Hand-over note after the visit to the guarding company

They guard warehouses, plant halls and open yards. They want a wheeled security inspection robot: it patrols by itself, carries a warning beacon, and has a camera and a lamp that can be aimed. They run the robots themselves and pay for every repair. Volume: 150 a year.

**Route**
- It passes 700 mm gates and turns round in a 1.2 m aisle.
- It passes under conveyors at 1,150 mm, wherever the camera points.
- It crosses 25 mm door sills, has 60 mm of ground clearance, and climbs 1 in 8 ramps. It must stay put on a ramp with the power off.
- Patrol speed is at least 0.8 m/s on a clear path.
- Bare mass is at most 65 kg, because four people carry it up stairs.

**Seeing**
- The lens is at least 800 mm above the floor.
- The camera follows a person round and round without turning back, and looks 75 degrees up and down.
- It works at night and in rain, with a clear picture.
- They will add 5 kg of their own sensors on top and up to 1 kg at the front of the camera.

**Power**
- 7 hours at a mean 100 W. Their chargers suit 25.6 V packs.

**Safety**
- If it touches someone ahead, it stops by itself before it presses hard.
- Emergency stop to ISO 13850, between 0.6 and 1.7 m above the floor.

**Repairs**
- Their own technicians change wheels, battery and fuses with hand tools. Worn parts should be ordinary trade items.

**Money and making**
- Works cost is to be about $9,000.
- We are a sheet-metal and machining shop. No single tool may cost over $5,000, and two fitters do all the assembly.

---

**What the route and the loads ask for**

I take 62 kg for the bare robot, about 1 kg of it leads. With 5 kg on the roof and 1 kg at the window it is 68 kg, or 667 N, about 167 N a wheel.

- Ramp: 667 N x 0.124 x 0.125 m / 4 = 2.6 N m a wheel.
- Sill: a 125 mm radius tyre on a 25 mm edge has a 75 mm lever. Two wheels lift half the weight, so 334 N x 0.075 m / 2 = 12.5 N m each.
- Turning on the spot: a grip of 0.7 gives each tyre 117 N, shared between scrub at 236 mm from the middle and drive at 252 mm. They balance at 80 N of drive, so 80 x 0.125 = 10 N m each.

The sill sizes the drives, not the ramp.

**Turning round in 1.2 m**

A steered front axle on this 472 mm wheelbase, at 40 degrees of lock, swings the bumper's outer corner through a 2.2 m circle. That fails. Two driven wheels with castors turn tightly enough, but a 100 mm castor needs a push of 1.7 times its load to mount the sill. If castors carry half the weight, that is 0.87 of the robot's weight, and the driven pair can grip for only 0.35.

So all four wheels are driven and it steers by skidding. The farthest bumper corner is 542 mm from the middle, a 1.08 m circle. The price is tyre wear. The wheels are therefore ordinary 10-inch scooter wheels, each held by one M12 nut.

**Wheel drives that the operator can live with**

Each wheel has a 150 W brushless motor, a 40:1 planetary gearhead and a spring brake. It gives 0.48 x 40 x 0.85 = 16 N m against 12.5, and 32 N m for short peaks. The brake holds 0.5 x 40 = 20 N m against the ramp's 2.6.

Hanging the wheel on the 14 mm gearhead shaft would put every side blow into the gearhead. A separate 42CrMo4 stub axle runs in two 6004 bearings, 28 mm apart, in a turned 6061 housing. The outer bearing sees 357 N from the weight and 522 N when the tyre slides sideways at 117 N, 879 N in all, against a static rating of about 5 kN. The housing bolts to 8 mm of wall: the 3 mm tub side and a 5 mm doubler.

**A low tub with the battery between the axles**

The opposed motors lie across the tub, leaving the middle for a 25.6 V, 30 Ah lithium iron phosphate pack. That is 768 Wh; seven hours use 700. Bringing it in through the back door would put 7 kg above the deck, and its smallest face, 160 x 170 mm, does not pass the 230 x 150 mm opening. It goes down through the floor instead. Its hatch hangs on four shoulder screws while ten M5 screws come out, then slides 9 mm and drops onto a jack, which must be set under the 7 kg pack first.

The tub has about 0.78 m2 of sheet. In 3 mm 5052 aluminium it weighs 6 kg; in 2 mm steel, 12 kg. Those 6 kg are twice the 3 kg left to the carrying limit, so it is aluminium.

**A folded cabinet, and a frame that carries the head**

A moulded cover would look smoother, but a mould for a body over half a metre long breaks the tool limit and cannot be spread over 150 robots. The cost aim decides for 1.5 mm 5052, laser-cut, folded and welded at open corners. This skin should not carry a swinging head, so a frame of 3 mm sides and a 5 mm top plate stands inside. The plate also backs the roof round the head. Most of the free roof, where added sensors go, lies behind it and is bare sheet. Four M5 clinch nuts there, 200 x 90 mm apart, take the sensors; until then, screws bedded in sealant keep the rain out.

Air enters under the nose's brow and leaves through the door under a cowl, both through filters.

**Aiming camera and lamp**

One clear dome over both would need a blade that follows a sphere, and the lamp would glare in the wet dome. I put camera and lamp in separate pods, 141 mm either side of the centre, on one hollow tilt shaft. Each has flat glass, and a wiper clears the camera's. The wiper needs 1.5 N x 0.8 x 41 mm = 0.05 N m of its motor's 0.15. Four blind M4 threads in the camera's bezel, outside the wiper's sweep, take what is added at the front.

Tilt must hold 1 kg at the window: 9.81 N x 0.094 m = 0.92 N m. A plain belt drive would let the pods drop when the stop button cuts the motors. A steel worm on a 50-tooth bronze wheel has a lead angle of 4.1 degrees. Greased steel on bronze holds up to about 6 at rest (friction 0.1), so it locks itself; whether it creeps while the robot shakes is to be tested. With a 2:1 belt and a small stepper it gives 3 N m running. Pan uses the same drive. I estimate that it needs about 1 N m for inertia, seals and a side slope. The pan axis turns on two 6007 bearings, which carry about 100 N of head.

A cable loop would limit panning, so a twelve-way slip ring is screwed under the spindle. Leads pass through 10 mm bores in the spindle and the tilt shaft.

**Touching someone**

A rubber safety edge covers the bumper's front. It is 584 mm long, the width over the axle ends; at 556 mm they would stand out 14 mm on each side. Two sonars alone would not feel a touch in backing, so the tail has the same bumper and edge.

The robot runs at full speed only while the depth sensor shows 1.5 m free; otherwise it creeps at 0.1 m/s, and it backs no faster. From there, a 55 ms delay takes 5.5 mm and braking about 1 mm of the edge's 12 mm overtravel, which leaves 5.5 mm. At 0.15 m/s only 1.5 mm would be left. The stop button is on the tail, 679 mm up.

**Making 150 a year**

- Sheet parts are laser-cut and folded, with open corners and bend reliefs, so none needs a die of its own.
- The hood and the foot are hollow, curved shells. They are sand-cast in A356 with 4 and 5 mm walls, then machined at their seats.
- Both pod shells are cut from one 6063 extrusion; the right one is the left one turned over. 300 lengths of 164 mm are 49 m a year, so one die serves.
- Axles, housings and hubs are turned. The two curved head covers are printed in PA12.

**Building and repairing it**

The fitters bolt the drives into the welded tub, then add wheels, cross members, bumpers and deck. Frame, shelf and rail units follow, and the wired cabinet is lowered over them. The head is built on the bench and plugs into the frame's top plate. The battery goes in last, with the robot on trestles. Fuses are behind the rear door, and the hood lifts off between the pods.

**Check against the brief**

- Patrol by itself, with a beacon: the beacon is on the nose; computer and sensors are in the model, but the navigation software is still to be written and tried.
- Gate, 700 mm: met, 584 over the axle ends.
- Aisle, 1.2 m: met on paper at 1.08 m; drift while skidding is to be tested.
- Height, 1,150 mm: met, about 1,030 with a sunshield's corner at its highest.
- Clearance, 60 mm: met, 72 under the hatch's hanging screws.
- Sill and ramp: torque suffices, and on paper the brakes hold the robot with the power off; to be tested.
- Speed, 0.8 m/s: met, 75 rpm gives 0.98.
- Mass, 65 kg: 62 estimated, to be weighed; the laser scanner still to be added, with its bracket, must fit into the 3 kg left.
- Lens, 800 mm: met, 906 when level and 819 looking straight down.
- Aiming: endless pan is met, and the head tilts 90 degrees each way, with stops at 93. The view 75 degrees down is missed: steeper than about 53 degrees straight ahead, or 31 straight behind, the camera looks at the robot's own cabinet.
- Added loads: tilt torque is met on paper; the roof under 5 kg is to be tested. Both places have threads to fix to.
- Seven hours: met on paper with a new pack, 768 Wh against 700; to be tested in the cold. Below 91% of its capacity an aged pack misses it, so a larger one, or when to change it, has to be settled.
- Chargers: voltage met, the pack is 25.6 V; ask whether their plugs fit the socket and its pilot contacts.
- Night, rain and a clear picture: to be tested.
- Touch stop: missed at full speed, and where the bumpers' ends swing sideways in a turn; at a creep to be tested, with 5.5 mm in hand. The scanner is meant to cure the first; for the second, the safety edges must run on round the bumpers' ends.
- Emergency stop: height met, 679 mm; the circuit is to be tested.
- Wheels, battery, fuses: reachable with hand tools, but the battery needs trestles and a jack.
- Worn parts from the trade: met for tyres, bearings, seals and belts; missed for worms and worm wheels, which we make.
- Works cost, tool limit and the two fitters' hours: not costed; a priced parts list, quotes for the extrusion die and casting patterns, and a timed build must come before release. Folded sheet, scooter wheels and the shared extrusion serve them; the laser scanner still to be added costs several thousand dollars and may break the $9,000 aim.

These weak spots stay open. A gear motor comes out only after head, cabinet and deck are lifted. With a flat battery, the brakes open only with a charger or booster plugged in. The guarding company has yet to say whether its technicians can work with both, and with the battery's trestles and jack. The worm wheels have no throat, so their contact is narrow and wear needs watching until the catalogue pair replaces them. Pan and tilt leads fit each other's sockets; the first test shows a swap, but the plugs must be keyed differently.

To do next, not yet in the model that follows; all four hold up its release:

1. Add a safety-rated outdoor laser scanner. From full speed the delay alone takes 54 mm, so the scanner must release it; price to be worked out.
2. Fit a self-locking catalogue worm pair, with brackets to suit.
3. Ask the guarding company whether fixed cameras at nose and tail may show the near ground; a head high enough would hit the conveyors.
4. Run the safety edges on round the bumpers' ends. At 22 mm a side this makes the robot about 628 mm wide and its turning circle 1.11 m, still within gate and aisle.

design.py (build123d, millimetres) builds the pieces and their assembly, and ends with product, the parts list, where each made piece names the folder of its shop programs. Part 1 of 4:

FILE: design.py
"""Wheeled security inspection robot: a skid-steered chassis, a cabinet and a pan-tilt head. The front is -y, the robot's left +x."""
import functools
import math
from collections import namedtuple

from build123d import *


SIDES = (-1, 1)
X, Y, Z = Vector(1, 0, 0), Vector(0, 1, 0), Vector(0, 0, 1)
PITCH = {2: 0.4, 3: 0.5, 4: 0.7, 5: 0.8, 6: 1, 12: 1.75}
CLEAR = {2: 2.4, 3: 3.4, 4: 4.5, 5: 5.5, 6: 6.6}
BEND_R = {1.5: 1.5, 2: 2, 3: 4}  # inside radius by thickness
SEAT_PRESS, JOURNAL_PRESS = 0.02, 0.008  # on the diameter, at a bearing's outer and inner ring
SLIP = 0.02  # play of a dowel, and of the ring that stands still, so that no bearing is pressed in through its balls
CLINCH = {4: (5.4, 7.9, 2), 5: (6.4, 8.7, 2), 6: (8.7, 11, 4)}  # self-clinching nuts: shank, body, height
CLINCH_SHANK = 0.9  # its length

# Gaskets: the sheet, the gap that it is squeezed to, and the spacers in it that its screws clamp
Gasket = namedtuple("Gasket", "sheet gap spacer")
THICK_FOAM, THIN_FOAM, RISER_FOAM = Gasket(3, 2, 10), Gasket(1.5, 1, 8), Gasket(3, 2, 12)  # closed-cell EPDM, where thin or welded walls and few screws squeeze it
POD_RUBBER = Gasket(2, 1.6, 7)

# Tub and deck
TUB_X, TUB_Y, TUB_T = 216, 336, 3  # half width, half length, sheet
FLOOR_Z, CREASE_Z, UNDERCUT = 85, 165, 50
DECK_Z, DECK_T, SKIRT_Z = 359, 2, 320
TUB_TOP = DECK_Z - DECK_T
RIM_Z, RIM_SEAL_W = TUB_TOP - THICK_FOAM.gap, 4  # the deck lies on the cross members and squeezes a foam strip onto the tub's rim
SKIRT_SPACER = (14, 1.8)  # bevelled, so that the skirt slides over it; 0.2 is left for the powder coat
DECK_X, DECK_Y = TUB_X + THICK_FOAM.gap + DECK_T, 341
VISOR_LEAN = 34
VISOR_EDGE = [(DECK_X, 322), (147, 315), (106, 324), (0, 317)]  # x, z along the zigzag
SKIRT_SCREWS, SKIRT_SCREW_Z = (163, 281), 335
MEMBER_Y, MEMBER_W, MEMBER_SCREWS = 153, 130, 101
HANDLE_Z, HANDLE_LEGS, HANDLE_OUT, HANDLE_D, HANDLE_R = 307, (155, 290), 48, 12, 16
BATTERY, BATTERY_POLES, TRAY_T, STRAP_STUD_X = (280, 160, 170), (100, 50), 2, 163
HATCH, HATCH_OPENING, HATCH_Z = (400, 218, 8), (362, 178, 6), FLOOR_Z - THICK_FOAM.gap  # the battery comes out downward on its hatch
HANGERS, HANGER, KEYHOLE = (300, 236), (6, 10, 10), (11.5, 9)  # unscrewed, the hatch hangs on four shoulder screws (shoulder, its length, head) until it is slid to its keyholes (bore, travel)
DRAINS, DRAIN_HOLE, WEEP_W = [(s * STRAP_STUD_X, 55) for s in SIDES], 12, 12  # in the hatch, and in the back of the cabinet's gasket
BATTERY_PAD, BATTERY_PAD_GAP, BATTERY_PAD_X = (30, 30, 6), 4, 120
DRIVER_Y, DRIVER_HOLES = 152, (140, 70)
GROMMETS, GROMMET_HOLE = [(-55, 50), (55, 50)], 40

# Bumper
ARM_X, ARM_Z, ARM_D, ARM_WALL = 163, 126, 20, 2
ARM_FLANGE, ARM_SCREWS = (78, 46, 3), 56
BAR_Y, BAR, BAR_WALL = -420, (581, 15, 25), 1.5  # back face; length, depth, height; with its caps it is as wide as the axle ends
EDGE_DEPTH = 22
LEAD_GROMMET_HOLE, LEAD_BUSH = 12, (8, 5)  # for the safety edge's lead, in the tub and in the bar

# Wheels; lengths along an axle count from the robot's centre plane
AXLE_Y, TYRE_R, TYRE_W, TYRE_AT = 236, 125, 56, 252
RIM_R, RIM_BACK, RIM_FACE, RIM_BOLTS, RIM_BOLT_FACE = 86, 246, 272, 104, 265
RIM_TURN = {-1: 2, 1: 15}
DOUBLER_T = 5
HOUSING_FACE, HOUSING_NOSE, HOUSING_BACK = TUB_X - TUB_T - DOUBLER_T, 238, 158
HOUSING_SPIGOT, HOUSING_BOLTS, HOUSING_FLATS, GEARHEAD_BOLTS = 55, 72, 68, 70
AXLE_BEARINGS, HUB_AT, AXLE_END = (186, 214), 226, 292
B6004, B6007, B608 = (20, 42, 12, 27), (35, 62, 14, 44), (8, 22, 7, 12.5)  # bore, outside, width, inner ring
SEAL = (30, 47, 7)
WHEEL_HUB_LEAD_IN, POD_HUB_LEAD_IN = 2, 1  # the cone that enters the seal ends short of its lip
SEAT_6004, SEAT_6007 = (size[1] - SEAT_PRESS for size in (B6004, B6007))
AXLE_SEAT, SEAT_608 = (size[1] + SLIP for size in (B6004, B608))
JOURNAL_6004, JOURNAL_6007, JOURNAL_608 = (B6004[0] + JOURNAL_PRESS) / 2, (B6007[0] - SLIP) / 2, (B608[0] + JOURNAL_PRESS) / 2  # radii

# Cabinet
SKIN_T, CAB_Z, ROOF_Z = 1.5, DECK_Z + THICK_FOAM.gap, 699
CAB_X, ROOF_X, EAVE_Z = 146, 127, 677
LEDGE_X, LEDGE_Y, LEDGE_Z, LIP_X = 200, -105, 440, 218
FRONT_X, FRONT_Y = 109, -209.5
PANEL_X, PANEL_Y = 105, FRONT_Y - THIN_FOAM.gap - SKIN_T
BACK_Y, TAIL_Y, TAIL_Z = 326, 361, (625, 660)
CAB_SCREW_X, CAB_SCREW_Y, CAB_SPARE_Y = 208, (-50, 311), 130
PANEL_SCREWS, WING_SCREWS = [(78, 688)], [(99, 371), (99, 491)]  # x, z
PANEL_STUDS = [(-81, z) for z in (550, 589, 628)]
DOOR, DOOR_Z, DOOR_LAP = (270, 190), 467, 20
FAN_Z, FAN_HOLES, FAN_T = 492, 71.5, 25
COWL_W, COWL_OUT, COWL_Z, FAN_FILTER = 110, 30, (415, 526, 540), (90, 84, 6)  # the cowl's mouth, eave and top
BUTTON_Z, BUTTON_PITCH, BUTTON_HOLE = 590, 70, 22.3
STOP_Z, SONAR_AT = 679, (168, 400)  # the stop button is on the tail's face, over the 600 of ISO 13850
ANTENNA_AT, ANTENNA = (85, 175), (70, 28)  # on the roof behind the riser, under the pods' sweep
FRAME_X, FRAME_Y, FRAME_T, FRAME_FOOT, FRAME_SCREWS = 105, 165, 3, 32, (123, 120)
HEAD_PLATE_T, SHELF_Z, SHELF_SCREW_Y = 5, 520, 140
RAIL_Y, RAIL_L, RAIL_SCREW_X = 258, 320, 149
COMPUTER_AT, ROUTER_AT, IMU_AT, SAFETY_AT = (0, -85), (-42, 35), (72, 45), (0, 118)  # a lane for the Ethernet plug lies between router and inertial unit
COMPUTER_HOLES, ROUTER_HOLES, IMU_HOLES = (100, 100), (80, 0), (28, 0)
SAFETY_BOARD, SAFETY_HOLES = (110, 70), (100, 60)
SAFETY_PLUGS = {"relay": (-36.5, 25), "contactor": (-21, 25), "front brakes": (-9, 25), "rear brakes": (1, 25), "drivers": (14, 25), "supply": (27, 25), "release": (38, 25),
                "head": (-20, -26), "status": (38, -26)}

# Nose
NOSE_X, NOSE_TIP_X, FLARE_X, FLARE_Y, KNEE_Y = 57, 29, 91, -245, -371
LEDGE_TOP, LEDGE_TIP_Y, LEDGE_TIP_Z, KNEE_Z, TOE_Y = 499, -402, 474, 433, -316
SLOT_W, SLOT_Y, SLOTS = 13, -259, [(463, 89), (437, 89), (411, 68), (385, 46)]  # z, length
BROW_Z, BROW_LOW, BROW_TIP_Y, BROW_SCREW_Y = 688, 660, -412, (-224, -359)
COLUMN_Z, COLUMN_Y, COLUMN_SCREW_X, COLUMN_SCREW_Y = 614, -267, 41, (-226, -254)
BEACON_Y, BEACON_D, BEACON_SCREWS = -353, 92, 56
SPEAKER, SPEAKER_Z, SPEAKER_HOLES = (64, 52, 30), 470, 40
RANGER, RANGER_Z, RANGER_HOLES = (44, 44, 50), 420, (0, 22)  # the depth sensor sits low on the front panel, from where it looks out under the nose's lip and up to the head's height

# Riser and foot
PAN_Y, TILT_Z = -8, 906
PAN_POSE, TILT_POSE = 8, 3.5
RISER_H, RISER_W, RISER_T, RISER_TUBE, FOOT_BOLTS = 34, 172, 3, 150, 144
FOOT_Z, RISER_RIM = ROOF_Z + RISER_H, RISER_FOAM.gap + RISER_T
HEAD_SOCKET_AT = (42, PAN_Y)
FOOT_W, FOOT_T, FOOT_H, FOOT_R, FOOT_WALL = 178, 8, 72, (87, 54), 5
FOOT_FLAT_Y, FOOT_FLAT_LEAN = 75, 11
FOOT_SEAT, FOOT_WELL, SPINDLE_PILOT, SPINDLE_BOLTS, SLIP_RING_BOLTS = 60, 82, 48, 64, 35

# Head; its heights count from the tilt axis
NECK_R, NECK_Z, FLOOR = 57, (-97, -80), -63
BODY_X, BODY_Y, CHEEK_T, CHEEK_IN = 82, 71, 6, 60
BARREL = [(71, -63), (80, -49), (86, -30), (88, 0), (84, 28), (72, 48), (55, 61.5), (34, 69.5), (0, 73)]  # y, z of the hood's section
BARREL_DROOP, HOOD_WALL, COVER_T = 5, 4, 3
PURGE_PORTS, PURGE_SPOT = [(-66, 50), (-74, -54)], 7  # y, z: the closed head is flushed with dry air, in at one and out at the other
BULGE_Y, BULGE_X = 80, (33, 62)
COVER_Z, COVER_HALF, RIDGE_W, RIDGE_H = -8, (42, 55), 12, 7
COVER_SCREWS, CHEEK_SCREWS = (68, 49), (68, 49)
HOOD_SCREWS = (63, 61.5)  # x, y: they go up through the base, in reach at any tilt
WEDGE = 1.5  # the hood's ends and the cheeks' rims lean by this, so that their gaskets are squeezed only over the last 20 mm
CHEEK_DOWEL_Y, DOWEL_IN = 38, 6
TILT_RANGE, STOP_R, STOP_D = 93, 25, 4  # a pin in the tilt wheel meets two in the cheek, 3 degrees past the controller's limits
PAN_BEARINGS, SPINDLE_TOP, HOLLOW = (-100, -80), -29, 10
HEAD_BOARD, HEAD_BOARD_AT, HEAD_BOARD_Z = (88, 48), (-12, 42), -33
HEAD_BOARD_HOLES = [(x, y) for x in (-40, 40) for y in (-16, 20)]
HEAD_PLUGS = {"slip ring": (11.5, -15), "pan motor": (29, -15), "pan reader": (38, -4), "tilt reader": (38, 9), "tilt motor": (28, 19), "camera": (-9, 19), "wiper": (-26, 19), "lamp": (-38, 9)}
LEAD_ARM_SCREWS, LEAD_TOP = [(-50, -2), (-50, 8)], -24

# Worm drive, the same for pan and tilt: the wheel turns about z, the worm lies along x
MODULE, TEETH, WORM_D, CENTRES = 1.25, 50, 17.5, 40.08
LEAD_ANGLE = math.degrees(math.asin(MODULE / WORM_D))
LEAD = math.pi * MODULE / math.cos(math.radians(LEAD_ANGLE))
WORM_HALF, WORM_SHOULDER, WORM_END, WORM_PLAY = 14, 24, 53, 0.05
WHEEL_FACE, DRIVE_SEAT, BRACKET_END, MOTOR_PLATE_T = 12, 15, 31, 2
BRACKET_EARS, BRACKET_DOWELS = [(-35, 15), (35, 15)], [(-30, 17), (30, 17)]  # the dowels set the centre distance
PLATE_SCREWS = [(CENTRES + y, z) for y in (-12, 12) for z in (-11.5, 11.5)]
READER_SCREWS = [(-28.5, CENTRES - 12), (-28.5, CENTRES + 12)]
PULLEY_TEETH, PULLEY_AT, BELT_CENTRES = (20, 40), 36, 39.5  # GT2 belt, 140 long
NEMA17 = (42.3, 34, 31, 22)  # flange, length, hole square, pilot

# Pods, about their windows' axes
POD_X, POD_IN, POD_OUT, POD_HALF, POD_R = 141, 56, 51, (62, 52), (6, 14)
POD_L, BEZEL_T, CAP_T, RECESS = 164, 12, 10, 2
POD_END = POD_L / 2 + POD_RUBBER.gap
POD_SCREWS = [(x, s * z) for x, z in ((-46, 53), (42, 44)) for s in SIDES]
POD_WALL_IN, POD_WALL, POD_HUB_BOLTS, TILT_END = 5, 4, 45, 103
POD_ACCESS = 40  # behind the sunshield, for the socket that drives the locknut
CAMERA_WINDOW, LAMP_WINDOW, GLASS_LAP, GLASS_T = 62, 75, 2.5, 3
REBATE = GLASS_LAP + 0.5  # with room for the silicone round the glass
LENS_PITCH, LENS_D = 25, 23
LAMP_CUP, LAMP_CUP_BOLTS, LAMP_BOARD_D, LAMP_BOARD_BOLTS = (92, 76, 11, 7.5), 86, 74, 66  # outside, inside, height, depth
LAMP_PAD_T = 0.5
SHIELD_GAP, SHIELD_LOW, SHIELD_SCREW_Y = 5, -32, 60
WIPER_AT, WIPER_BLADE_X, WIPER_L, WIPER_ARM_L = (12, -41), 20, 71, 42
WIPER_SWEEP, WIPER_RUBBER = 80, (14, 58)  # the rubber passes the lens's front element and stays in the bezel's field
WIPER_LEAF, WIPER_LEAN, WIPER_FREE = (0.4, 7), 4, 4  # the leaf is bent 4 degrees further than it sits, and presses with 1.5 N
BARREL_D, FRONT_ELEMENT, COLLAR, COLLAR_GAP = 54, 36, (60, 44, 5), 3.5  # a foam collar (outside, bore, thickness) is squeezed between lens and glass
SLED_Z, SLED_SCREWS, CAMERA_SCREW_Y = -30, [(x, z) for x in (-12, 12) for z in (-20, 20)], (-25, 15)
SLED_X, SLED_TOP, GUSSET_X, GUSSET_Y = 22, 27, 16, 30


def place(point, way=Z, across=None):
    """A frame at the point, with its z along the way."""
    way = Vector(way)
    return Location(Plane(point, x_dir=across or (X if abs(way.X) < 0.9 else Y), z_dir=way))


def circle_of(d, count, start=0):
    return [(d / 2 * math.cos(a), d / 2 * math.sin(a)) for a in (math.radians(start + k * 360 / count) for k in range(count))]


def grid(size, middle=(0, 0)):
    return sorted({(middle[0] + a * size[0] / 2, middle[1] + b * size[1] / 2) for a in SIDES for b in SIDES})


def both_sides(half):
    """A whole outline from its half on +x."""
    return [*half, *[(-p[0], *p[1:]) for p in reversed(half) if p[0]]]


def outline(points):
    """A polygon; a third number rounds that corner."""
    turn = sum(a[0] * b[1] - a[1] * b[0] for a, b in zip(points, [*points[1:], points[0]]))
    with BuildSketch() as sketch:
        Polygon(*[tuple(p[:2]) for p in (points if turn > 0 else points[::-1])], align=None)
        for x, y, *radius in points:
            if radius and radius[0]:
                fillet(sketch.vertices().sort_by_distance((x, y, 0))[0], radius[0])
    return sketch.sketch


def turned(profile):
    """A round body about z from its section, (radius, z) by (radius, z)."""
    section = Plane.XZ * outline(profile)
    with BuildPart() as body:
        revolve(section, Axis.Z)
    return body.part


def block(x, y, z, mode=Mode.ADD):
    """A box between two x, two y and two z."""
    with Locations((sum(x) / 2, sum(y) / 2, sum(z) / 2)):
        Box(abs(x[1] - x[0]), abs(y[1] - y[0]), abs(z[1] - z[0]), mode=mode)


def rod(d, z, at=((0, 0),), mode=Mode.ADD):
    """Upright cylinders between two heights."""
    with Locations(*[(*p, sum(z) / 2) for p in at]):
        Cylinder(d / 2, abs(z[1] - z[0]), mode=mode)


# Drilled holes. thread, ream: the tapped or reamed depth; head: a counterbore (diameter, depth); sink: a 90 degree countersink's diameter
Holes = namedtuple("Holes", "points along d depth thread head sink through ream", defaults=(0, None, 0, False, 0))


def drill_size(h):
    return round(h.d - PITCH[h.d], 2) if h.thread else round(h.d - 0.2, 1) if h.ream else h.d


def dowel_holes(points, along, d, depth, through=False):
    return Holes(points, along, d, depth + 1.5 * (not through), through=through, ream=depth)


def drill(*tables):
    for h in tables:
        core, wide = drill_size(h) / 2, h.thread or h.ream
        mouth = [(h.head[0] / 2, 0), (h.head[0] / 2, h.head[1]), (h.d / 2, h.head[1])] if h.head else [(h.sink / 2, 0), (h.d / 2, (h.sink - h.d) / 2)] if h.sink else [(h.d / 2, 0)]
        end = [(h.d / 2, h.depth), (0, h.depth)] if h.through else [*([(h.d / 2, wide), (core, wide)] if wide else []), (core, h.depth), (0, h.depth + core * math.tan(math.radians(20)))]
        hole = turned([(0, 0), *mouth, *end])
        with Locations(*[place(p, h.along) for p in h.points]):
            add(hole, mode=Mode.SUBTRACT)


def thread(d, start, end, male=False, pitch=None):
    return {"male": male, "d": d, "pitch": pitch or PITCH[d], "from": list(start), "to": list(end)}


# Sheet metal. A piece is a list of facets on its outer face; a facet that shares an edge with an earlier one is folded from it.
# A corner's fourth number rounds it. A cut is (a diameter or a sketch, [points]).
Facet = namedtuple("Facet", "corners cuts", defaults=((),))
Plate = namedtuple("Plate", "plane face parent bend")
Bend = namedtuple("Bend", "start end angle setback inward onward")


def sides_of(corners):
    """Each edge of a facet, with the way from it into the facet."""
    points = [Vector(*c[:3]) for c in corners]
    pairs = list(zip(points, [*points[1:], points[0]]))
    normal = sum((a.cross(b) for a, b in pairs), Vector()).normalized()
    return normal, [(a, b, normal.cross(b - a).normalized()) for a, b in pairs]


def meeting(edge, corners):
    """The way into another facet, if the edge lies on one of its edges."""
    middle, way = (edge[0] + edge[1]) / 2, (edge[1] - edge[0]).normalized()
    for a, b, inward in sides_of(corners)[1]:
        if (middle - a).length + (middle - b).length - (b - a).length < 1e-4 and way.cross((b - a).normalized()).length < 1e-4:
            return inward


def set_back(points, backs, folds, relief):
    """The flat outline with each edge moved in by its setback, and a relief where two folds meet or a fold ends within an edge."""
    out = []
    for k, (p, radius) in enumerate(points):
        u, v = (p - points[k - 1][0]).normalized(), (points[(k + 1) % len(points)][0] - p).normalized()
        m, n, a, b = Z.cross(u), Z.cross(v), backs[k - 1], backs[k]
        if abs(turn := u.cross(v).Z) > 0.05:
            corner = [p + (v * a - u * b) / turn]
            if k in folds and (k - 1) % len(points) in folds:
                corner = [corner[0] - u * relief / 2, corner[0] + v * relief / 2]
        elif a > b + relief / 2:
            corner = [p + m * a, p + m * (a + relief / 2), p + m * (a + relief / 2) + v * relief, p + n * b + v * relief]
        elif b > a + relief / 2:
            corner = [p + m * a - u * relief, p + n * (b + relief / 2) - u * relief, p + n * (b + relief / 2), p + n * b]
        else:
            corner = [p + m * max(a, b)]
        out.append([(q.X, q.Y, radius) for q in corner])
    return out


def folded(t, outward, facets, welded_to=(), radius=None):
    """A folded sheet of thickness t. Edges that meet other facets stand back to an open corner for the weld."""
    r, facets = radius or BEND_R[t], [f if isinstance(f, Facet) else Facet(f) for f in facets]
    corners, parents = [], []
    for k, facet in enumerate(facets):
        normal, edges = sides_of(facet.corners)
        parent, edge = next(((i, e) for i in range(k) for e in edges if meeting(e, corners[i]) is not None), (None, None))
        wanted = Vector(outward) if parent is None else (meeting(edge, corners[parent]).cross(sides_of(corners[parent])[0])).cross(edge[2]) * -1
        corners.append(list(facet.corners if normal.dot(wanted) > 0 else facet.corners[::-1]))
        parents.append(parent)
    plates, tangents = [], {}
    for k, facet in enumerate(facets):
        normal, edges = sides_of(corners[k])
        plane = Plane(edges[0][0], x_dir=X if abs(normal.Z) > 0.999 else Z.cross(normal), z_dir=normal)
        backs, folds = [], {}
        for j, edge in enumerate(edges):
            backs.append(0)
            for i, other in enumerate([*corners, *welded_to]):
                if i != k and (onward := meeting(edge, other)) is not None:
                    angle, convex = 180 - edge[2].get_angle(onward), onward.dot(normal) < 0
                    half = math.tan(math.radians(angle / 2))
                    if i == parents[k] or i < len(parents) and parents[i] == k:
                        backs[j] = (r + t * convex) * half
                        folds[i] = j, -angle if convex else angle, onward
                    else:
                        backs[j] = t * convex * half + (0.15 if i < len(parents) else 0.02)
                    break
        trimmed = set_back([(plane.to_local_coords(e[0]), c[3] if len(c) > 3 else 0) for e, c in zip(edges, corners[k])], backs, [j for j, _, _ in folds.values()], t)
        for i, (j, _, _) in folds.items():
            tangents[k, i] = [plane.from_local_coords(p[:2]) for p in (trimmed[j][-1], trimmed[(j + 1) % len(edges)][0])]
        blank = outline([p for corner in trimmed for p in corner])
        with BuildSketch() as sketch:
            add(blank)
            for shape, points in facet.cuts:
                with Locations(*[tuple(plane.to_local_coords(Vector(p)))[:2] for p in points]):
                    add(shape, mode=Mode.SUBTRACT) if isinstance(shape, Sketch) else Circle(shape / 2, mode=Mode.SUBTRACT)
        bend = None
        if (i := parents[k]) is not None:
            j, angle, inward = folds[i]
            a, b = tangents[i, k]
            way = (b - a).normalized()
            low, high = sorted((p - a).dot(way) for p in tangents[k, i])
            bend = Bend(a + way * max(low, 0), a + way * min(high, (b - a).length), angle, backs[j], inward, edges[j][2])
        plates.append(Plate(plane, sketch.sketch.face(), i, bend))
    with BuildPart() as piece:
        for plate in plates:
            extrude(plate.plane * plate.face, amount=t, dir=-plate.plane.z_dir)
            if bend := plate.bend:
                normal = plates[plate.parent].plane.z_dir
                root = Face(Wire.make_polygon([bend.start, bend.end, bend.end - normal * t, bend.start - normal * t]))
                centre = bend.start + normal * (r if bend.angle > 0 else -r - t)
                revolve(root, Axis(centre, (bend.start - centre).cross(-bend.inward)), abs(bend.angle))
    piece.part.sheet = t, r, plates
    return piece.part


def flat(t, sketch, plane=Plane.XY):
    """A plain blank that lies on the plane."""
    with BuildPart() as piece:
        extrude(plane * sketch, amount=t, dir=plane.z_dir)
    piece.part.sheet = t, t, [Plate(plane.offset(t), sketch.face(), None, None)]
    return piece.part


def window(w, h, r):
    with BuildSketch() as sketch:
        SlotOverall(w, h) if 2 * r == h else RectangleRounded(w, h, r)
    return sketch.sketch


def pierce(d, points):
    with Locations(*points):
        Circle(d / 2, mode=Mode.SUBTRACT)


# ---------------------------------------------------------------- tub, deck and bumper
UNDERCUT_OUT = Vector(0, FLOOR_Z - CREASE_Z, -UNDERCUT).normalized()
ARM_ROOT_Y = -TUB_Y + UNDERCUT * (CREASE_Z - ARM_Z) / (CREASE_Z - FLOOR_Z)
INNER_X, INNER_Z = TUB_X - TUB_T, FLOOR_Z + TUB_T
ARM_BOLTS = [(s * ARM_X + k * ARM_SCREWS / 2, ARM_ROOT_Y, ARM_Z) for s in SIDES for k in SIDES]
DRIVER_STUDS = [p for s in SIDES for p in grid(DRIVER_HOLES, (0, s * DRIVER_Y))]
STRAP_STUDS = [(s * STRAP_STUD_X, 0) for s in SIDES]
HATCH_BOLTS = [*[(x, s * (HATCH[1] / 2 - 10)) for x in (-130, 0, 130) for s in SIDES], *grid((HATCH[0] - 22, 100))]
MEMBER_BOLT_Y = [s * MEMBER_Y + k * MEMBER_SCREWS / 2 for s in SIDES for k in SIDES]
FRAME_BOLTS = [(a * FRAME_SCREWS[0], b * FRAME_SCREWS[1]) for a in SIDES for b in SIDES]
CAB_BOLTS = [(s * CAB_SCREW_X, y) for s in SIDES for y in CAB_SCREW_Y]
RAIL_BOLTS = [(s * RAIL_SCREW_X, RAIL_Y) for s in SIDES]


def strip(x, a, b):
    """A facet from -x to x between two points (y, z)."""
    return [(-x, *a), (x, *a), (x, *b), (-x, *b)]


def level(points, z):
    return [(*p[:2], z, *p[2:]) for p in points]


def make_tub_floor():
    toe = TUB_Y - UNDERCUT
    holes = [(CLINCH[6][0], ARM_BOLTS), (LEAD_GROMMET_HOLE, [(ARM_X, ARM_ROOT_Y, ARM_Z)])]
    bumper = lambda s: [(d, [(-s * x, -s * y, z) for x, y, z in points]) for d, points in holes]  # the tail's is the nose's turned round
    return folded(TUB_T, -Z, [
        Facet(strip(INNER_X, (-toe, FLOOR_Z), (toe, FLOOR_Z)), [(4, level(DRIVER_STUDS, FLOOR_Z)), (CLINCH[5][0], level(HATCH_BOLTS + grid(HANGERS), FLOOR_Z)), (window(*HATCH_OPENING), [(0, 0, FLOOR_Z)])]),
        *[Facet(strip(INNER_X, (s * toe, FLOOR_Z), (s * TUB_Y, CREASE_Z)), bumper(s)) for s in SIDES],
        *[strip(INNER_X, (s * TUB_Y, CREASE_Z), (s * TUB_Y, RIM_Z)) for s in SIDES]])


def make_tub_side():
    """x runs along the tub, y up."""
    edge = outline(both_sides([(TUB_Y - UNDERCUT, FLOOR_Z, TUB_T + BEND_R[TUB_T]), (TUB_Y, CREASE_Z, TUB_T + BEND_R[TUB_T]), (TUB_Y, RIM_Z)]))
    with BuildSketch() as blank:
        add(edge)
        for s in SIDES:
            pierce(HOUSING_SPIGOT + 0.4, [(s * AXLE_Y, TYRE_R)])
            pierce(CLEAR[6], [(s * AXLE_Y + x, TYRE_R + y) for x, y in circle_of(HOUSING_BOLTS, 4, 45)])
            pierce(CLEAR[6], [(s * y, HANDLE_Z) for y in HANDLE_LEGS])
            pierce(CLEAR[5], [(s * SKIRT_SCREWS[0], SKIRT_SCREW_Z)])
            pierce(CLINCH[5][0], [(s * SKIRT_SCREWS[1], SKIRT_SCREW_Z)])
        pierce(CLEAR[5], [(y, HANDLE_Z) for y in MEMBER_BOLT_Y])
    return flat(TUB_T, blank.sketch)


def make_doubler():
    with BuildSketch() as blank:
        RectangleRounded(88, 72, 8)
        pierce(HOUSING_SPIGOT + 0.4, [(0, 0)])
        pierce(CLEAR[6], circle_of(HOUSING_BOLTS, 4, 45))
    return flat(DOUBLER_T, blank.sketch)


def make_cross_member():
    y, low = MEMBER_W / 2, HANDLE_Z - 14
    nuts = lambda s: [(s * INNER_X, k * MEMBER_SCREWS / 2, HANDLE_Z) for k in SIDES] + [(s * INNER_X, SKIRT_SCREWS[0] - MEMBER_Y, SKIRT_SCREW_Z)]
    return folded(TUB_T, Z, [
        Facet(strip(INNER_X, (-y, TUB_TOP), (y, TUB_TOP)), [(CLINCH[6][0], [(s * FRAME_SCREWS[0], FRAME_SCREWS[1] - MEMBER_Y, TUB_TOP) for s in SIDES]), (window(160, 70, 15), [(0, 0, TUB_TOP)])]),
        *[strip(INNER_X, (s * y, TUB_TOP), (s * y, TUB_TOP - 25)) for s in SIDES],
        *[Facet([(s * INNER_X, -y, TUB_TOP), (s * INNER_X, y, TUB_TOP), (s * INNER_X, y, low, 4), (s * INNER_X, -y, low, 4)],
                [(CLINCH[5][0], nuts(s)), (CLEAR[6], [(s * INNER_X, HANDLE_LEGS[0] - MEMBER_Y, HANDLE_Z)])]) for s in SIDES]])


def make_deck():
    lean = lambda x, z: (x, -DECK_Y - (DECK_Z - z) * math.tan(math.radians(VISOR_LEAN)), z)
    corner = lean(*VISOR_EDGE[0])
    cuts = [(GROMMET_HOLE, level(GROMMETS, DECK_Z)), (CLEAR[6], level(FRAME_BOLTS, DECK_Z)), (CLINCH[5][0], level(CAB_BOLTS + RAIL_BOLTS, DECK_Z))]
    return folded(DECK_T, Z, [
        Facet(strip(DECK_X, (-DECK_Y, DECK_Z), (DECK_Y, DECK_Z)), cuts),
        *[Facet([(s * DECK_X, -DECK_Y, DECK_Z), (s * DECK_X, DECK_Y, DECK_Z), (s * DECK_X, DECK_Y, SKIRT_Z), (s * DECK_X, corner[1], corner[2])],
                [(CLEAR[5], [(s * DECK_X, k * y, SKIRT_SCREW_Z) for y in SKIRT_SCREWS for k in SIDES])]) for s in SIDES],
        strip(DECK_X, (DECK_Y, DECK_Z), (DECK_Y, SKIRT_Z)),
        both_sides([lean(DECK_X, DECK_Z), *[lean(*p) for p in VISOR_EDGE]])])


def make_rim_seal():
    with BuildPart() as seal:
        with BuildSketch():
            RectangleRounded(2 * TUB_X - TUB_T + RIM_SEAL_W, 2 * TUB_Y - TUB_T + RIM_SEAL_W, 1)
            Rectangle(2 * TUB_X - TUB_T - RIM_SEAL_W, 2 * TUB_Y - TUB_T - RIM_SEAL_W, mode=Mode.SUBTRACT)
        extrude(amount=THICK_FOAM.sheet)
    return seal.part


def make_skirt_spacer():
    d, t = SKIRT_SPACER
    return turned([(CLEAR[5] / 2, 0), (d / 2, 0), (d / 2, 0.3), (d / 2 - 2.5, t), (CLEAR[5] / 2, t)])


HANDLE_SPAN = HANDLE_LEGS[1] - HANDLE_LEGS[0]
HANDLE_HOLES = Holes([(s * HANDLE_SPAN / 2, 0, 0) for s in SIDES], Z, 6, 19, 16)


def make_handle():
    with BuildPart() as handle:
        with BuildLine(Plane.XZ) as path:
            FilletPolyline(*both_sides([(HANDLE_SPAN / 2, 0), (HANDLE_SPAN / 2, HANDLE_OUT)]), radius=HANDLE_R)
        with BuildSketch(), Locations((HANDLE_SPAN / 2, 0)):
            Circle(HANDLE_D / 2)
        sweep(path=path.line)
        drill(HANDLE_HOLES)
    return handle.part


def make_handle_backing():  # doubles the wall behind a handle's outer leg, as the cross member does behind the inner
    with BuildSketch() as blank:
        Circle(20)
        pierce(CLEAR[6], [(0, 0)])
    return flat(TUB_T, blank.sketch)


def make_battery_hatch():
    bore, travel = KEYHOLE
    with BuildSketch() as blank:
        RectangleRounded(HATCH[0], HANGERS[1] + 2 * bore, HATCH[2])
        pierce(CLEAR[5], HATCH_BOLTS)
        pierce(6, STRAP_STUDS)
        pierce(DRAIN_HOLE, DRAINS)
        pierce(bore, grid(HANGERS, (-travel, 0)))
        with Locations(*grid(HANGERS, (-travel / 2, 0))):
            SlotCenterToCenter(travel, CLEAR[HANGER[0]], mode=Mode.SUBTRACT)
    return flat(TUB_T, blank.sketch)


def make_hatch_gasket():
    with BuildSketch() as blank:
        RectangleRounded(*HATCH)
        RectangleRounded(*HATCH_OPENING, mode=Mode.SUBTRACT)
        pierce(THICK_FOAM.spacer, HATCH_BOLTS)
    return flat(THICK_FOAM.sheet, blank.sketch)


def make_battery_tray():
    x, y = BATTERY[0] / 2 + 2 * TRAY_T + 1, BATTERY[1] / 2 + 2 * TRAY_T + 1
    return folded(TRAY_T, -Z, [
        Facet(strip(x, (-y, 0), (y, 0)), [(window(90, 110, 12), [(s * 60, 0, 0) for s in SIDES])]),
        *[strip(x, (s * y, 0), (s * y, 25)) for s in SIDES],
        *[[(s * x, -y, 0), (s * x, y, 0), (s * x, y, 25), (s * x, -y, 25)] for s in SIDES]])


def make_battery_strap():
    x, y, top = BATTERY[0] / 2 + 6 + TUB_T, 20, TRAY_T + BATTERY[2] + BATTERY_PAD_GAP + TUB_T
    toe = STRAP_STUD_X + 11
    return folded(TUB_T, Z, [
        strip(x, (-y, top), (y, top)),
        *[[(s * x, -y, top), (s * x, y, top), (s * x, y, TUB_T), (s * x, -y, TUB_T)] for s in SIDES],
        *[Facet([(s * x, -y, TUB_T), (s * x, y, TUB_T), (s * toe, y, TUB_T, 4), (s * toe, -y, TUB_T, 4)], [(CLEAR[6], [(s * STRAP_STUD_X, 0, TUB_T)])]) for s in SIDES]])


def make_bumper_flange():
    with BuildSketch() as blank:
        RectangleRounded(*ARM_FLANGE[:2], 4)
        pierce(CLEAR[6], grid((ARM_SCREWS, 0)))
        pierce(LEAD_GROMMET_HOLE + 4.5, [(0, 0)])
    return flat(ARM_FLANGE[2], blank.sketch)


ARM_START = ARM_ROOT_Y + ARM_FLANGE[2] / UNDERCUT_OUT.Y
ARM_MITRE = math.degrees(math.atan2(UNDERCUT, CREASE_Z - FLOOR_Z))


def make_bumper_arm():
    """Along y, from the bar to the mitre on the flange."""
    with BuildPart() as arm:
        with BuildSketch(Plane.XZ):
            Circle(ARM_D / 2)
            Circle(ARM_D / 2 - ARM_WALL, mode=Mode.SUBTRACT)
        extrude(amount=ARM_START - BAR_Y + ARM_D, dir=Y)
        split(bisect_by=Plane((0, ARM_START - BAR_Y, 0), z_dir=UNDERCUT_OUT))
    return arm.part


BAR_HOLES = Holes([(ARM_X, 0, 0)], -Y, LEAD_BUSH[0], BAR[1], through=True)


def make_bumper_bar():
    with BuildPart() as bar:
        with BuildSketch(Plane.YZ), Locations((-BAR[1] / 2, 0)):
            RectangleRounded(*BAR[1:], 2)
            RectangleRounded(BAR[1] - 2 * BAR_WALL, BAR[2] - 2 * BAR_WALL, 2 - BAR_WALL, mode=Mode.SUBTRACT)
        extrude(amount=BAR[0] / 2, both=True)
        drill(BAR_HOLES)
    return bar.part


def make_bumper_cap():
    return flat(BAR_WALL, window(BAR[1], BAR[2], 2))


def make_safety_edge():
    section = Plane.YZ * outline([(0, -BAR[2] / 2), (0, BAR[2] / 2 - 1), (-EDGE_DEPTH, BAR[2] / 2 - 1, 8), (-EDGE_DEPTH, -BAR[2] / 2, 8)])
    with BuildPart() as edge:
        extrude(section, amount=BAR[0] / 2 + BAR_WALL, both=True)
        fillet([e for f in edge.faces().filter_by(Axis.X) for e in f.edges() if e.center().Y < -1], 5)
        with Locations(place((ARM_X, 0, 0), -Y)):
            Cylinder(4, 16, mode=Mode.SUBTRACT)  # its lead comes out here
    return edge.part


# ---------------------------------------------------------------- wheel units, about z; z counts from the centre plane
HOUSING_OUTSIDE = [(42, HOUSING_BACK), (42, HOUSING_BACK + 10), (27, HOUSING_BACK + 10), (27, HOUSING_FACE - 12), (42, HOUSING_FACE - 12), (42, HOUSING_FACE),
                   (HOUSING_SPIGOT / 2, HOUSING_FACE), (HOUSING_SPIGOT / 2, HOUSING_NOSE - 1), (HOUSING_SPIGOT / 2 - 1, HOUSING_NOSE)]
HOUSING_SEATS = [(SEAL[1] / 2 + 0.5, HOUSING_NOSE), (SEAL[1] / 2, HOUSING_NOSE - 0.5), (SEAL[1] / 2, HOUSING_NOSE - 7.5), (AXLE_SEAT / 2 + 0.5, HOUSING_NOSE - 7.5),
                 (AXLE_SEAT / 2, HOUSING_NOSE - 8), (AXLE_SEAT / 2, AXLE_BEARINGS[0]), (18, AXLE_BEARINGS[0])]
HOUSING_PILOT = [(18, HOUSING_BACK + 3.5), (25, HOUSING_BACK + 3.5), (25, HOUSING_BACK + 0.5), (25.5, HOUSING_BACK)]
HOUSING_GROOVE = (44.5, HUB_AT, HUB_AT + 1.85)  # DIN 472, 42
HOUSING_HOLES = [Holes(level(circle_of(HOUSING_BOLTS, 4, 45), HOUSING_FACE), -Z, 6, 12, 12, through=True), Holes(level(circle_of(GEARHEAD_BOLTS, 4, 45), HOUSING_BACK), Z, 5, 10, 10, through=True)]


def make_axle_housing():
    with BuildPart() as housing:
        add(turned(HOUSING_OUTSIDE + HOUSING_SEATS + HOUSING_PILOT))
        rod(HOUSING_GROOVE[0], HOUSING_GROOVE[1:], mode=Mode.SUBTRACT)
        block((-50, 50), (-HOUSING_FLATS / 2, HOUSING_FLATS / 2), (HOUSING_BACK, HOUSING_NOSE), Mode.INTERSECT)
        drill(*HOUSING_HOLES)
    return housing.part


Keyway = namedtuple("Keyway", "w length middle floor")  # on +x of a shaft about z; DIN 6885


def cut_keyway(key):
    with BuildSketch(Plane((key.floor, 0, key.middle), x_dir=Z, z_dir=X)) as slot:
        SlotOverall(key.length, key.w)
    extrude(slot.sketch, amount=12, mode=Mode.SUBTRACT)


AXLE_START, AXLE_THREAD = HOUSING_BACK + 5, RIM_FACE - 2
AXLE_OUTSIDE = [(12.5, AXLE_START), (13, AXLE_START + 0.5), (13, AXLE_BEARINGS[0]), (JOURNAL_6004, AXLE_BEARINGS[0]), (JOURNAL_6004, HUB_AT - 1), (9.5, HUB_AT - 0.5), (8.49, HUB_AT - 0.5),
                (8.49, AXLE_THREAD - 0.5), (8, AXLE_THREAD), (6, AXLE_THREAD), (6, AXLE_END - 1.2), (4.8, AXLE_END)]
AXLE_RELIEF = (9.4, AXLE_THREAD, AXLE_THREAD + 4)
AXLE_SOCKET = [(0, AXLE_START + 22), (7, AXLE_START + 22), (7, AXLE_START + 0.5), (7.5, AXLE_START)]
AXLE_KEY, AXLE_SLOT = Keyway(5, 16, HUB_AT + 11, 5.5), Keyway(5, 30, AXLE_START + 4.5, 5.5)


def cut_groove(groove, outside):
    add(turned([(groove[0] / 2, groove[1]), (outside, groove[1]), (outside, groove[2]), (groove[0] / 2, groove[2])]), mode=Mode.SUBTRACT)


def make_stub_axle():
    with BuildPart() as axle:
        add(turned([*AXLE_OUTSIDE, (0, AXLE_END), *AXLE_SOCKET]))
        cut_groove(AXLE_RELIEF, 7)
        cut_keyway(AXLE_KEY)
        cut_keyway(AXLE_SLOT)  # takes the gearhead's key
    return axle.part


BEARING_GAP = AXLE_BEARINGS[1] - AXLE_BEARINGS[0] - B6004[2]
RINGS = {"bearing_spacer": (26, 20.1, BEARING_GAP), "outer_spacer": (41.9, 36, BEARING_GAP), "wheel_washer": (48, 12.5, 4),  # outside, bore, length
         "pan_spacer": (42, 35.1, PAN_BEARINGS[1] - PAN_BEARINGS[0] - B6007[2]), "pan_washer": (42, 20.1, 3), "tilt_spacer": (26, 20.1, 2)}


def ring_profile(outside, bore, length):
    return [(outside / 2, 0), (outside / 2, length - 0.5), (outside / 2 - 0.5, length)], [(bore / 2, length), (bore / 2, 0)]


def ring(name):
    outside, inside = ring_profile(*RINGS[name])
    return turned(outside + inside)


def make_bearing_spacer():
    return ring("bearing_spacer")


def make_outer_spacer():
    return ring("outer_spacer")


def make_wheel_washer():
    return ring("wheel_washer")


def hub_profile(bore, flange, start, shoulder, end, lead_in):
    """A flanged hub whose sleeve runs in a lip seal and bears on an inner ring."""
    r, nose = SEAL[0] / 2, B6004[3] / 2
    return ([(nose, start), (nose, start + 0.5), (r - lead_in / 2, start + 0.5), (r, start + 0.5 + lead_in), (r, shoulder), (flange / 2, shoulder), (flange / 2, end - 0.5), (flange / 2 - 0.5, end)],
            [(bore / 2 + 0.5, end), (bore / 2, end - 0.5), (bore / 2, start + 0.5), (bore / 2 + 0.5, start)])


WHEEL_HUB = hub_profile(17, 118, HUB_AT, RIM_BACK - 6, RIM_BACK, WHEEL_HUB_LEAD_IN)
WHEEL_HUB_KEYWAY = (5, 10.8)  # width, floor from the axis
WHEEL_HUB_HOLES = Holes(level(circle_of(RIM_BOLTS, 4), RIM_BACK), -Z, CLEAR[5], 6, through=True)


def broach(keyway, z):
    block((0, keyway[1]), (-keyway[0] / 2, keyway[0] / 2), z, Mode.SUBTRACT)


def make_wheel_hub():
    with BuildPart() as hub:
        add(turned(WHEEL_HUB[0] + WHEEL_HUB[1]))
        broach(WHEEL_HUB_KEYWAY, (HUB_AT, RIM_BACK))
        drill(WHEEL_HUB_HOLES)
    return hub.part


def polar(r, angle, *more):
    return (r * math.cos(math.radians(angle)), r * math.sin(math.radians(angle)), *more)


def make_rim():
    half, bed = TYRE_W / 2 - 5, RIM_R - 6
    with BuildSketch() as opening:
        with BuildLine():
            Polyline(polar(74, 74), polar(68, 73), polar(33, 42))
            RadiusArc(polar(33, 42), polar(33, -10), 33)
            Line(polar(33, -10), polar(74, -5))
            RadiusArc(polar(74, -5), polar(74, 74), -74)
        make_face()
        fillet(opening.vertices().sort_by_distance(polar(74, -5, 0))[0], 9)
    with BuildSketch() as land:
        add(opening.sketch)
        offset(amount=3.5)
    barrel = turned([(bed - 4, TYRE_AT - half), (RIM_R, TYRE_AT - half), (RIM_R, TYRE_AT - half + 3), (bed, TYRE_AT - half + 3), (bed, TYRE_AT + half - 3), (RIM_R, TYRE_AT + half - 3), (RIM_R, TYRE_AT + half),
                     (bed - 4, TYRE_AT + half - 2), (31, RIM_FACE - 3), (31, RIM_FACE), (8.5, RIM_FACE), (8.5, RIM_BACK), (22, RIM_BACK), (25, RIM_FACE - 12), (bed - 4, RIM_FACE - 10)])
    with BuildPart() as rim:
        add(barrel)
        with BuildSketch(Plane.XY.offset(RIM_FACE - 6)), PolarLocations(0, 4):
            add(land.sketch)
        extrude(amount=TYRE_AT + half - RIM_FACE + 5.5)  # the raised edges of the four swept spokes
        rod(62, (RIM_FACE, RIM_FACE + 9), mode=Mode.SUBTRACT)
        with BuildSketch(Plane.XY.offset(RIM_BACK)), PolarLocations(0, 4):
            add(opening.sketch)
        extrude(amount=40, mode=Mode.SUBTRACT)
        rod(17, (RIM_BACK, RIM_BOLT_FACE), circle_of(RIM_BOLTS, 4))
        rod(12, (RIM_BOLT_FACE, RIM_FACE + 9), circle_of(RIM_BOLTS, 4), Mode.SUBTRACT)
        rod(CLEAR[5], (RIM_BACK, RIM_FACE), circle_of(RIM_BOLTS, 4), Mode.SUBTRACT)
    return rim.part


def make_tyre():
    half, bead, bed = TYRE_W / 2, TYRE_W / 2 - 8, RIM_R - 6
    with BuildPart() as tyre:
        with BuildSketch(Plane.XZ.shift_origin((0, 0, TYRE_AT))):
            with BuildLine():
                Polyline((RIM_R + 0.5, half - 5), (RIM_R + 0.5, bead), (bed, bead), (bed, -bead), (RIM_R + 0.5, -bead), (RIM_R + 0.5, 5 - half))
                for s in SIDES:
                    ThreePointArc((RIM_R + 0.5, s * (half - 5)), (101, s * half), (117, s * 20))
                ThreePointArc((117, -20), (TYRE_R, 0), (117, 20))
            make_face()
        revolve(axis=Axis.Z)
        for s in SIDES:  # swept grooves on both shoulders
            with PolarLocations(0, 30, start_angle=3 * s), Locations(place((119.5, 0, TYRE_AT + s * 17), polar(1, 0, s * 0.75), Y) * Rot(0, 0, s * 50)):
                Box(44, 2.5, 5.5, mode=Mode.SUBTRACT)
    return tyre.part


# ---------------------------------------------------------------- cabinet
def corner_y(x):
    """Where the slanted front corner passes x."""
    return FRONT_Y + (LEDGE_Y - FRONT_Y) * (x - FRONT_X) / (LEDGE_X - FRONT_X)


def on_side(s, points):
    return [(s * p[0], *p[1:]) for p in points]


def upright(y, points):
    return [(p[0], y, *p[1:]) for p in points]


def mirrored(points):
    return [(s * x, z) for x, z in points for s in SIDES]


def side_facets(s):
    lip = CAB_Z + SKIN_T
    run = lambda a, b, end: [(a[0], corner_y(a[0]), a[1]), (a[0], end, a[1]), (b[0], end, b[1]), (b[0], corner_y(b[0]), b[1])]
    wall = [(CAB_X, corner_y(CAB_X), LEDGE_Z), (CAB_X, BACK_Y, LEDGE_Z), (CAB_X, BACK_Y, TAIL_Z[0]), (CAB_X, TAIL_Y, TAIL_Z[1]), (CAB_X, TAIL_Y, EAVE_Z), (CAB_X, corner_y(CAB_X), EAVE_Z)]
    foot = [(LEDGE_X, LEDGE_Y, lip), (LEDGE_X, BACK_Y, lip), (LIP_X, BACK_Y, lip, 2), (LIP_X, LEDGE_Y + 16, lip, 2)]
    return [on_side(s, f) for f in (wall, run((CAB_X, EAVE_Z), (ROOF_X, ROOF_Z), TAIL_Y), run((CAB_X, LEDGE_Z), (LEDGE_X, LEDGE_Z), BACK_Y), run((LEDGE_X, LEDGE_Z), (LEDGE_X, lip), BACK_Y), foot)]


FRONT_FACETS = [strip(FRONT_X, (FRONT_Y, CAB_Z), (FRONT_Y, ROOF_Z)),
                *[[(s * x, corner_y(x), z) for x, z in ((FRONT_X, CAB_Z), (LEDGE_X, CAB_Z), (LEDGE_X, LEDGE_Z), (CAB_X, LEDGE_Z), (CAB_X, EAVE_Z), (ROOF_X, ROOF_Z), (FRONT_X, ROOF_Z))] for s in SIDES]]
ROOF_FACETS = [level(both_sides([(FRONT_X, FRONT_Y), (ROOF_X, corner_y(ROOF_X)), (ROOF_X, TAIL_Y)]), ROOF_Z),
               upright(TAIL_Y, both_sides([(ROOF_X, ROOF_Z), (CAB_X, EAVE_Z), (CAB_X, TAIL_Z[1])])), strip(CAB_X, (TAIL_Y, TAIL_Z[1]), (BACK_Y, TAIL_Z[0]))]
BACK_FACET = upright(BACK_Y, both_sides([(LEDGE_X, CAB_Z), (LEDGE_X, LEDGE_Z), (CAB_X, LEDGE_Z), (CAB_X, TAIL_Z[0])]))
WALLS = side_facets(-1) + side_facets(1)
RISER_BOLTS = grid((FOOT_BOLTS, FOOT_BOLTS), (0, PAN_Y))
DOOR_BOLTS = [(x, DOOR_Z + s * (DOOR[1] - DOOR_LAP) / 2) for x in (-(DOOR[0] - DOOR_LAP) / 2, 0, (DOOR[0] - DOOR_LAP) / 2) for s in SIDES]
PANEL_BOLTS = mirrored(PANEL_SCREWS + WING_SCREWS)
PANEL_OPENING, PANEL_OPENING_Z = (180, 300, 8), 530
BUTTONS = [((k - 1.5) * BUTTON_PITCH, BUTTON_Z) for k in range(4)]  # reset, brake release, isolator, charging socket

SONARS = mirrored([SONAR_AT])
ROOF_BOLTS = grid((200, 90), (0, 275))  # for the operator's own sensors


def cabinet_side(s):
    *walls, foot = side_facets(s)
    holes = [(CLEAR[5], [(s * CAB_SCREW_X, y, CAB_Z) for y in (*CAB_SCREW_Y, CAB_SPARE_Y)])]
    return folded(SKIN_T, X * s, [*walls, Facet(foot, holes)], [*FRONT_FACETS, *ROOF_FACETS, BACK_FACET])


def make_cabinet_right():
    return cabinet_side(-1)


def make_cabinet_left():
    return cabinet_side(1)


def make_cabinet_front():
    cuts = [(window(*PANEL_OPENING), [(0, FRONT_Y, PANEL_OPENING_Z)]), (CLINCH[4][0], upright(FRONT_Y, PANEL_BOLTS))]
    return folded(SKIN_T, -Y, [Facet(FRONT_FACETS[0], cuts), *FRONT_FACETS[1:]], WALLS + ROOF_FACETS)


def make_cabinet_roof():
    cuts = [(CLEAR[6], level(RISER_BOLTS, ROOF_Z)), (44, [(*HEAD_SOCKET_AT, ROOF_Z)]), (BUTTON_HOLE, [(*ANTENNA_AT, ROOF_Z)]), (CLINCH[5][0], level(ROOF_BOLTS, ROOF_Z))]
    return folded(SKIN_T, Z, [Facet(ROOF_FACETS[0], cuts), Facet(ROOF_FACETS[1], [(BUTTON_HOLE, [(0, TAIL_Y, STOP_Z)])]), ROOF_FACETS[2]], [*WALLS, *FRONT_FACETS, BACK_FACET])


def make_cabinet_back():
    cuts = [(window(DOOR[0] - 2 * DOOR_LAP, DOOR[1] - 2 * DOOR_LAP, 8), [(0, BACK_Y, DOOR_Z)]), (CLINCH[4][0], upright(BACK_Y, DOOR_BOLTS)), (BUTTON_HOLE, upright(BACK_Y, BUTTONS + SONARS))]
    return folded(SKIN_T, Y, [Facet(BACK_FACET, cuts)], WALLS + ROOF_FACETS)


def make_cabinet_gasket():
    rim = outline(both_sides([(FRONT_X, PANEL_Y), (LEDGE_X + 1, LEDGE_Y - 2), (LIP_X, LEDGE_Y + 15), (LIP_X, BACK_Y + 1)]))
    room = outline(both_sides([(FRONT_X - 6, FRONT_Y + 10), (LEDGE_X - 8, LEDGE_Y + 4), (LEDGE_X - 8, BACK_Y - 10)]))
    with BuildSketch() as blank:
        add(rim)
        add(room, mode=Mode.SUBTRACT)
        pierce(THICK_FOAM.spacer, CAB_BOLTS)
        with Locations((0, BACK_Y)):
            Rectangle(WEEP_W, 30, mode=Mode.SUBTRACT)
    return flat(THICK_FOAM.sheet, blank.sketch)


def facing_front(y):
    return Plane.XZ.offset(-y)


def make_panel_gasket():
    with BuildSketch() as blank:
        with Locations((0, (CAB_Z + ROOF_Z) / 2)):
            Rectangle(2 * PANEL_X + 5, ROOF_Z - CAB_Z - 1)
        with Locations((0, PANEL_OPENING_Z)):
            RectangleRounded(*PANEL_OPENING, mode=Mode.SUBTRACT)
        pierce(THIN_FOAM.spacer, PANEL_BOLTS)
    return flat(THIN_FOAM.sheet, blank.sketch, facing_front(FRONT_Y))


BROW_BOLTS = [(s * 35, BROW_LOW + 11) for s in SIDES]
SPEAKER_BOLTS = grid((SPEAKER_HOLES, 0), (0, SPEAKER_Z))
RANGER_BOLTS = grid(RANGER_HOLES, (0, RANGER_Z))
PANEL_GROMMETS, PANEL_GROMMET_HOLE = [(0, 590), (50, SPEAKER_Z), (-50, RANGER_Z)], 12  # for beacon, speaker and depth sensor
INLET_Z, INLET_FILTER = 644, (76, 38, 6)
INLET_SLOTS = [(s * 17, INLET_Z + z) for s in SIDES for z in (-10, 0, 10)]  # the fan draws its air through these, from under the brow
FAN_STUDS = grid((FAN_HOLES, FAN_HOLES), (0, FAN_Z - DOOR_Z))


def make_front_panel():
    with BuildSketch() as blank:
        with Locations((0, (CAB_Z + ROOF_Z - 2) / 2)):
            RectangleRounded(2 * PANEL_X, ROOF_Z - CAB_Z - 3, 1)
        pierce(CLEAR[4], PANEL_BOLTS + BROW_BOLTS + SPEAKER_BOLTS + RANGER_BOLTS)
        pierce(4, PANEL_STUDS)
        pierce(PANEL_GROMMET_HOLE, PANEL_GROMMETS)
        with Locations(*INLET_SLOTS):
            SlotOverall(28, 5, mode=Mode.SUBTRACT)
    return flat(SKIN_T, blank.sketch, facing_front(PANEL_Y + SKIN_T))


def make_door_gasket():
    with BuildSketch() as blank:
        RectangleRounded(*DOOR, 6)
        RectangleRounded(DOOR[0] - 2 * DOOR_LAP, DOOR[1] - 2 * DOOR_LAP, 8, mode=Mode.SUBTRACT)
        pierce(THIN_FOAM.spacer, [(x, z - DOOR_Z) for x, z in DOOR_BOLTS])
    return flat(THIN_FOAM.sheet, blank.sketch)


def make_door():
    with BuildSketch() as blank:
        RectangleRounded(*DOOR, 6)
        pierce(CLEAR[4], [(x, z - DOOR_Z) for x, z in DOOR_BOLTS])
        pierce(4, FAN_STUDS)
        for z in range(-30, 31, 10):
            with Locations((0, FAN_Z - DOOR_Z + z)):
                SlotOverall(74 - round(z * z / 30), 6, mode=Mode.SUBTRACT)
    return flat(SKIN_T, blank.sketch)


def make_fan_cowl():  # keeps the rain off the door's slots, and is open below
    x, (mouth, eave, top) = COWL_W / 2, (z - DOOR_Z for z in COWL_Z)
    slope = (top - eave) / (COWL_OUT - SKIN_T)
    lift = SKIN_T * math.sin(math.atan(slope))  # the sloping sheet's inner edge touches the door
    return folded(SKIN_T, Z, [strip(x, (mouth, COWL_OUT), (eave, COWL_OUT)), strip(x, (eave, COWL_OUT), (top - lift * slope, SKIN_T + lift)),
                              *[[(s * x, mouth, COWL_OUT), (s * x, eave, COWL_OUT), (s * x, top, SKIN_T), (s * x, mouth, SKIN_T)] for s in SIDES]])


FRAME_TOP = ROOF_Z - SKIN_T - HEAD_PLATE_T
SHELF_BOLT_Z = SHELF_Z - 14


def make_frame_side():
    foot, toe = DECK_Z + FRAME_T, FRAME_X + FRAME_FOOT
    windows = [(window(110, 95, 15), [(FRAME_X, s * 68, z) for s in SIDES for z in (432, 610)]), (CLEAR[5], [(FRAME_X, s * SHELF_SCREW_Y, SHELF_BOLT_Z) for s in SIDES])]
    return folded(FRAME_T, X, [
        Facet([(FRAME_X, *p) for p in both_sides([(FRAME_Y, foot), (FRAME_Y, SHELF_Z + 20), (FRAME_Y - 25, FRAME_TOP)])], windows),
        Facet([(FRAME_X, -FRAME_Y, foot), (FRAME_X, FRAME_Y, foot), (toe, FRAME_Y, foot, 8), (toe, -FRAME_Y, foot, 8)], [(CLEAR[6], [(FRAME_SCREWS[0], s * FRAME_SCREWS[1], foot) for s in SIDES])])])


def make_head_plate():
    with BuildSketch() as blank:
        RectangleRounded(2 * FRAME_X + 10, 2 * FRAME_Y - 40, 6)
        pierce(CLINCH[6][0], RISER_BOLTS)
        pierce(BUTTON_HOLE, [HEAD_SOCKET_AT])
        with Locations((-42, PAN_Y)):
            RectangleRounded(90, 110, 15, mode=Mode.SUBTRACT)
    return flat(HEAD_PLATE_T, blank.sketch)


SHELF_UNITS = grid(COMPUTER_HOLES, COMPUTER_AT) + grid(ROUTER_HOLES, ROUTER_AT) + grid(IMU_HOLES, IMU_AT)


def make_equipment_shelf():
    x, y = FRAME_X - FRAME_T, FRAME_Y - 5
    return folded(DECK_T, Z, [
        Facet(strip(x, (-y, SHELF_Z), (y, SHELF_Z)), [(CLEAR[4], level(SHELF_UNITS, SHELF_Z)), (4.2, level(grid(SAFETY_HOLES, SAFETY_AT), SHELF_Z))]),
        *[Facet([(s * x, -y, SHELF_Z), (s * x, y, SHELF_Z), (s * x, y, SHELF_Z - 24, 3), (s * x, -y, SHELF_Z - 24, 3)], [(CLINCH[5][0], [(s * x, k * SHELF_SCREW_Y, SHELF_BOLT_Z) for k in SIDES])]) for s in SIDES]])


# ---------------------------------------------------------------- nose
WING_Y, NOSE_LOW = PANEL_Y - SKIN_T, CAB_Z + 1
NOSE_TOP = [level(both_sides([(FLARE_X, WING_Y), (NOSE_X, FLARE_Y), (NOSE_X, KNEE_Y), (NOSE_TIP_X, LEDGE_TIP_Y)]), LEDGE_TOP), strip(NOSE_TIP_X, (LEDGE_TIP_Y, LEDGE_TOP), (LEDGE_TIP_Y, LEDGE_TIP_Z))]
COLUMN_BOLTS = [(s * COLUMN_SCREW_X, y) for s in SIDES for y in COLUMN_SCREW_Y]
BEACON_BOLTS = [(x, BEACON_Y + y) for x, y in circle_of(BEACON_SCREWS, 3, 90)]


def cheek_facets(s):
    between = lambda a, b: [(*a, NOSE_LOW), (*b, NOSE_LOW), (*b, LEDGE_TOP), (*a, LEDGE_TOP)]
    cheek = [(NOSE_X, FLARE_Y, LEDGE_TOP), (NOSE_X, KNEE_Y, LEDGE_TOP), (NOSE_X, KNEE_Y, KNEE_Z), (NOSE_X, TOE_Y, NOSE_LOW), (NOSE_X, FLARE_Y, NOSE_LOW)]
    tip = [(NOSE_X, KNEE_Y, LEDGE_TOP), (NOSE_TIP_X, LEDGE_TIP_Y, LEDGE_TOP), (NOSE_TIP_X, LEDGE_TIP_Y, LEDGE_TIP_Z), (NOSE_X, KNEE_Y, KNEE_Z)]
    return [on_side(s, f) for f in (cheek, tip, between((NOSE_X, FLARE_Y), (FLARE_X, WING_Y)), between((FLARE_X, WING_Y), (PANEL_X, WING_Y)))]


def nose_cheek(s):
    cheek, tip, flare, wing = cheek_facets(s)
    slots = [(window(length, SLOT_W, SLOT_W / 2), [(s * NOSE_X, SLOT_Y - length / 2, z)]) for z, length in SLOTS]
    return folded(SKIN_T, X * s, [Facet(cheek, slots), tip, flare, Facet(wing, [(CLEAR[4], on_side(s, upright(WING_Y, WING_SCREWS)))])], NOSE_TOP)


def make_grille_right():
    return nose_cheek(-1)


def make_grille_left():
    return nose_cheek(1)


def make_beacon_shelf():
    cuts = [(CLINCH[4][0], level(COLUMN_BOLTS, LEDGE_TOP)), (CLEAR[4], level(BEACON_BOLTS, LEDGE_TOP))]
    return folded(SKIN_T, Z, [Facet(NOSE_TOP[0], cuts), NOSE_TOP[1]], cheek_facets(-1) + cheek_facets(1))


BROW_BOLT_Z = (BROW_Z + BROW_LOW) / 2 - 1
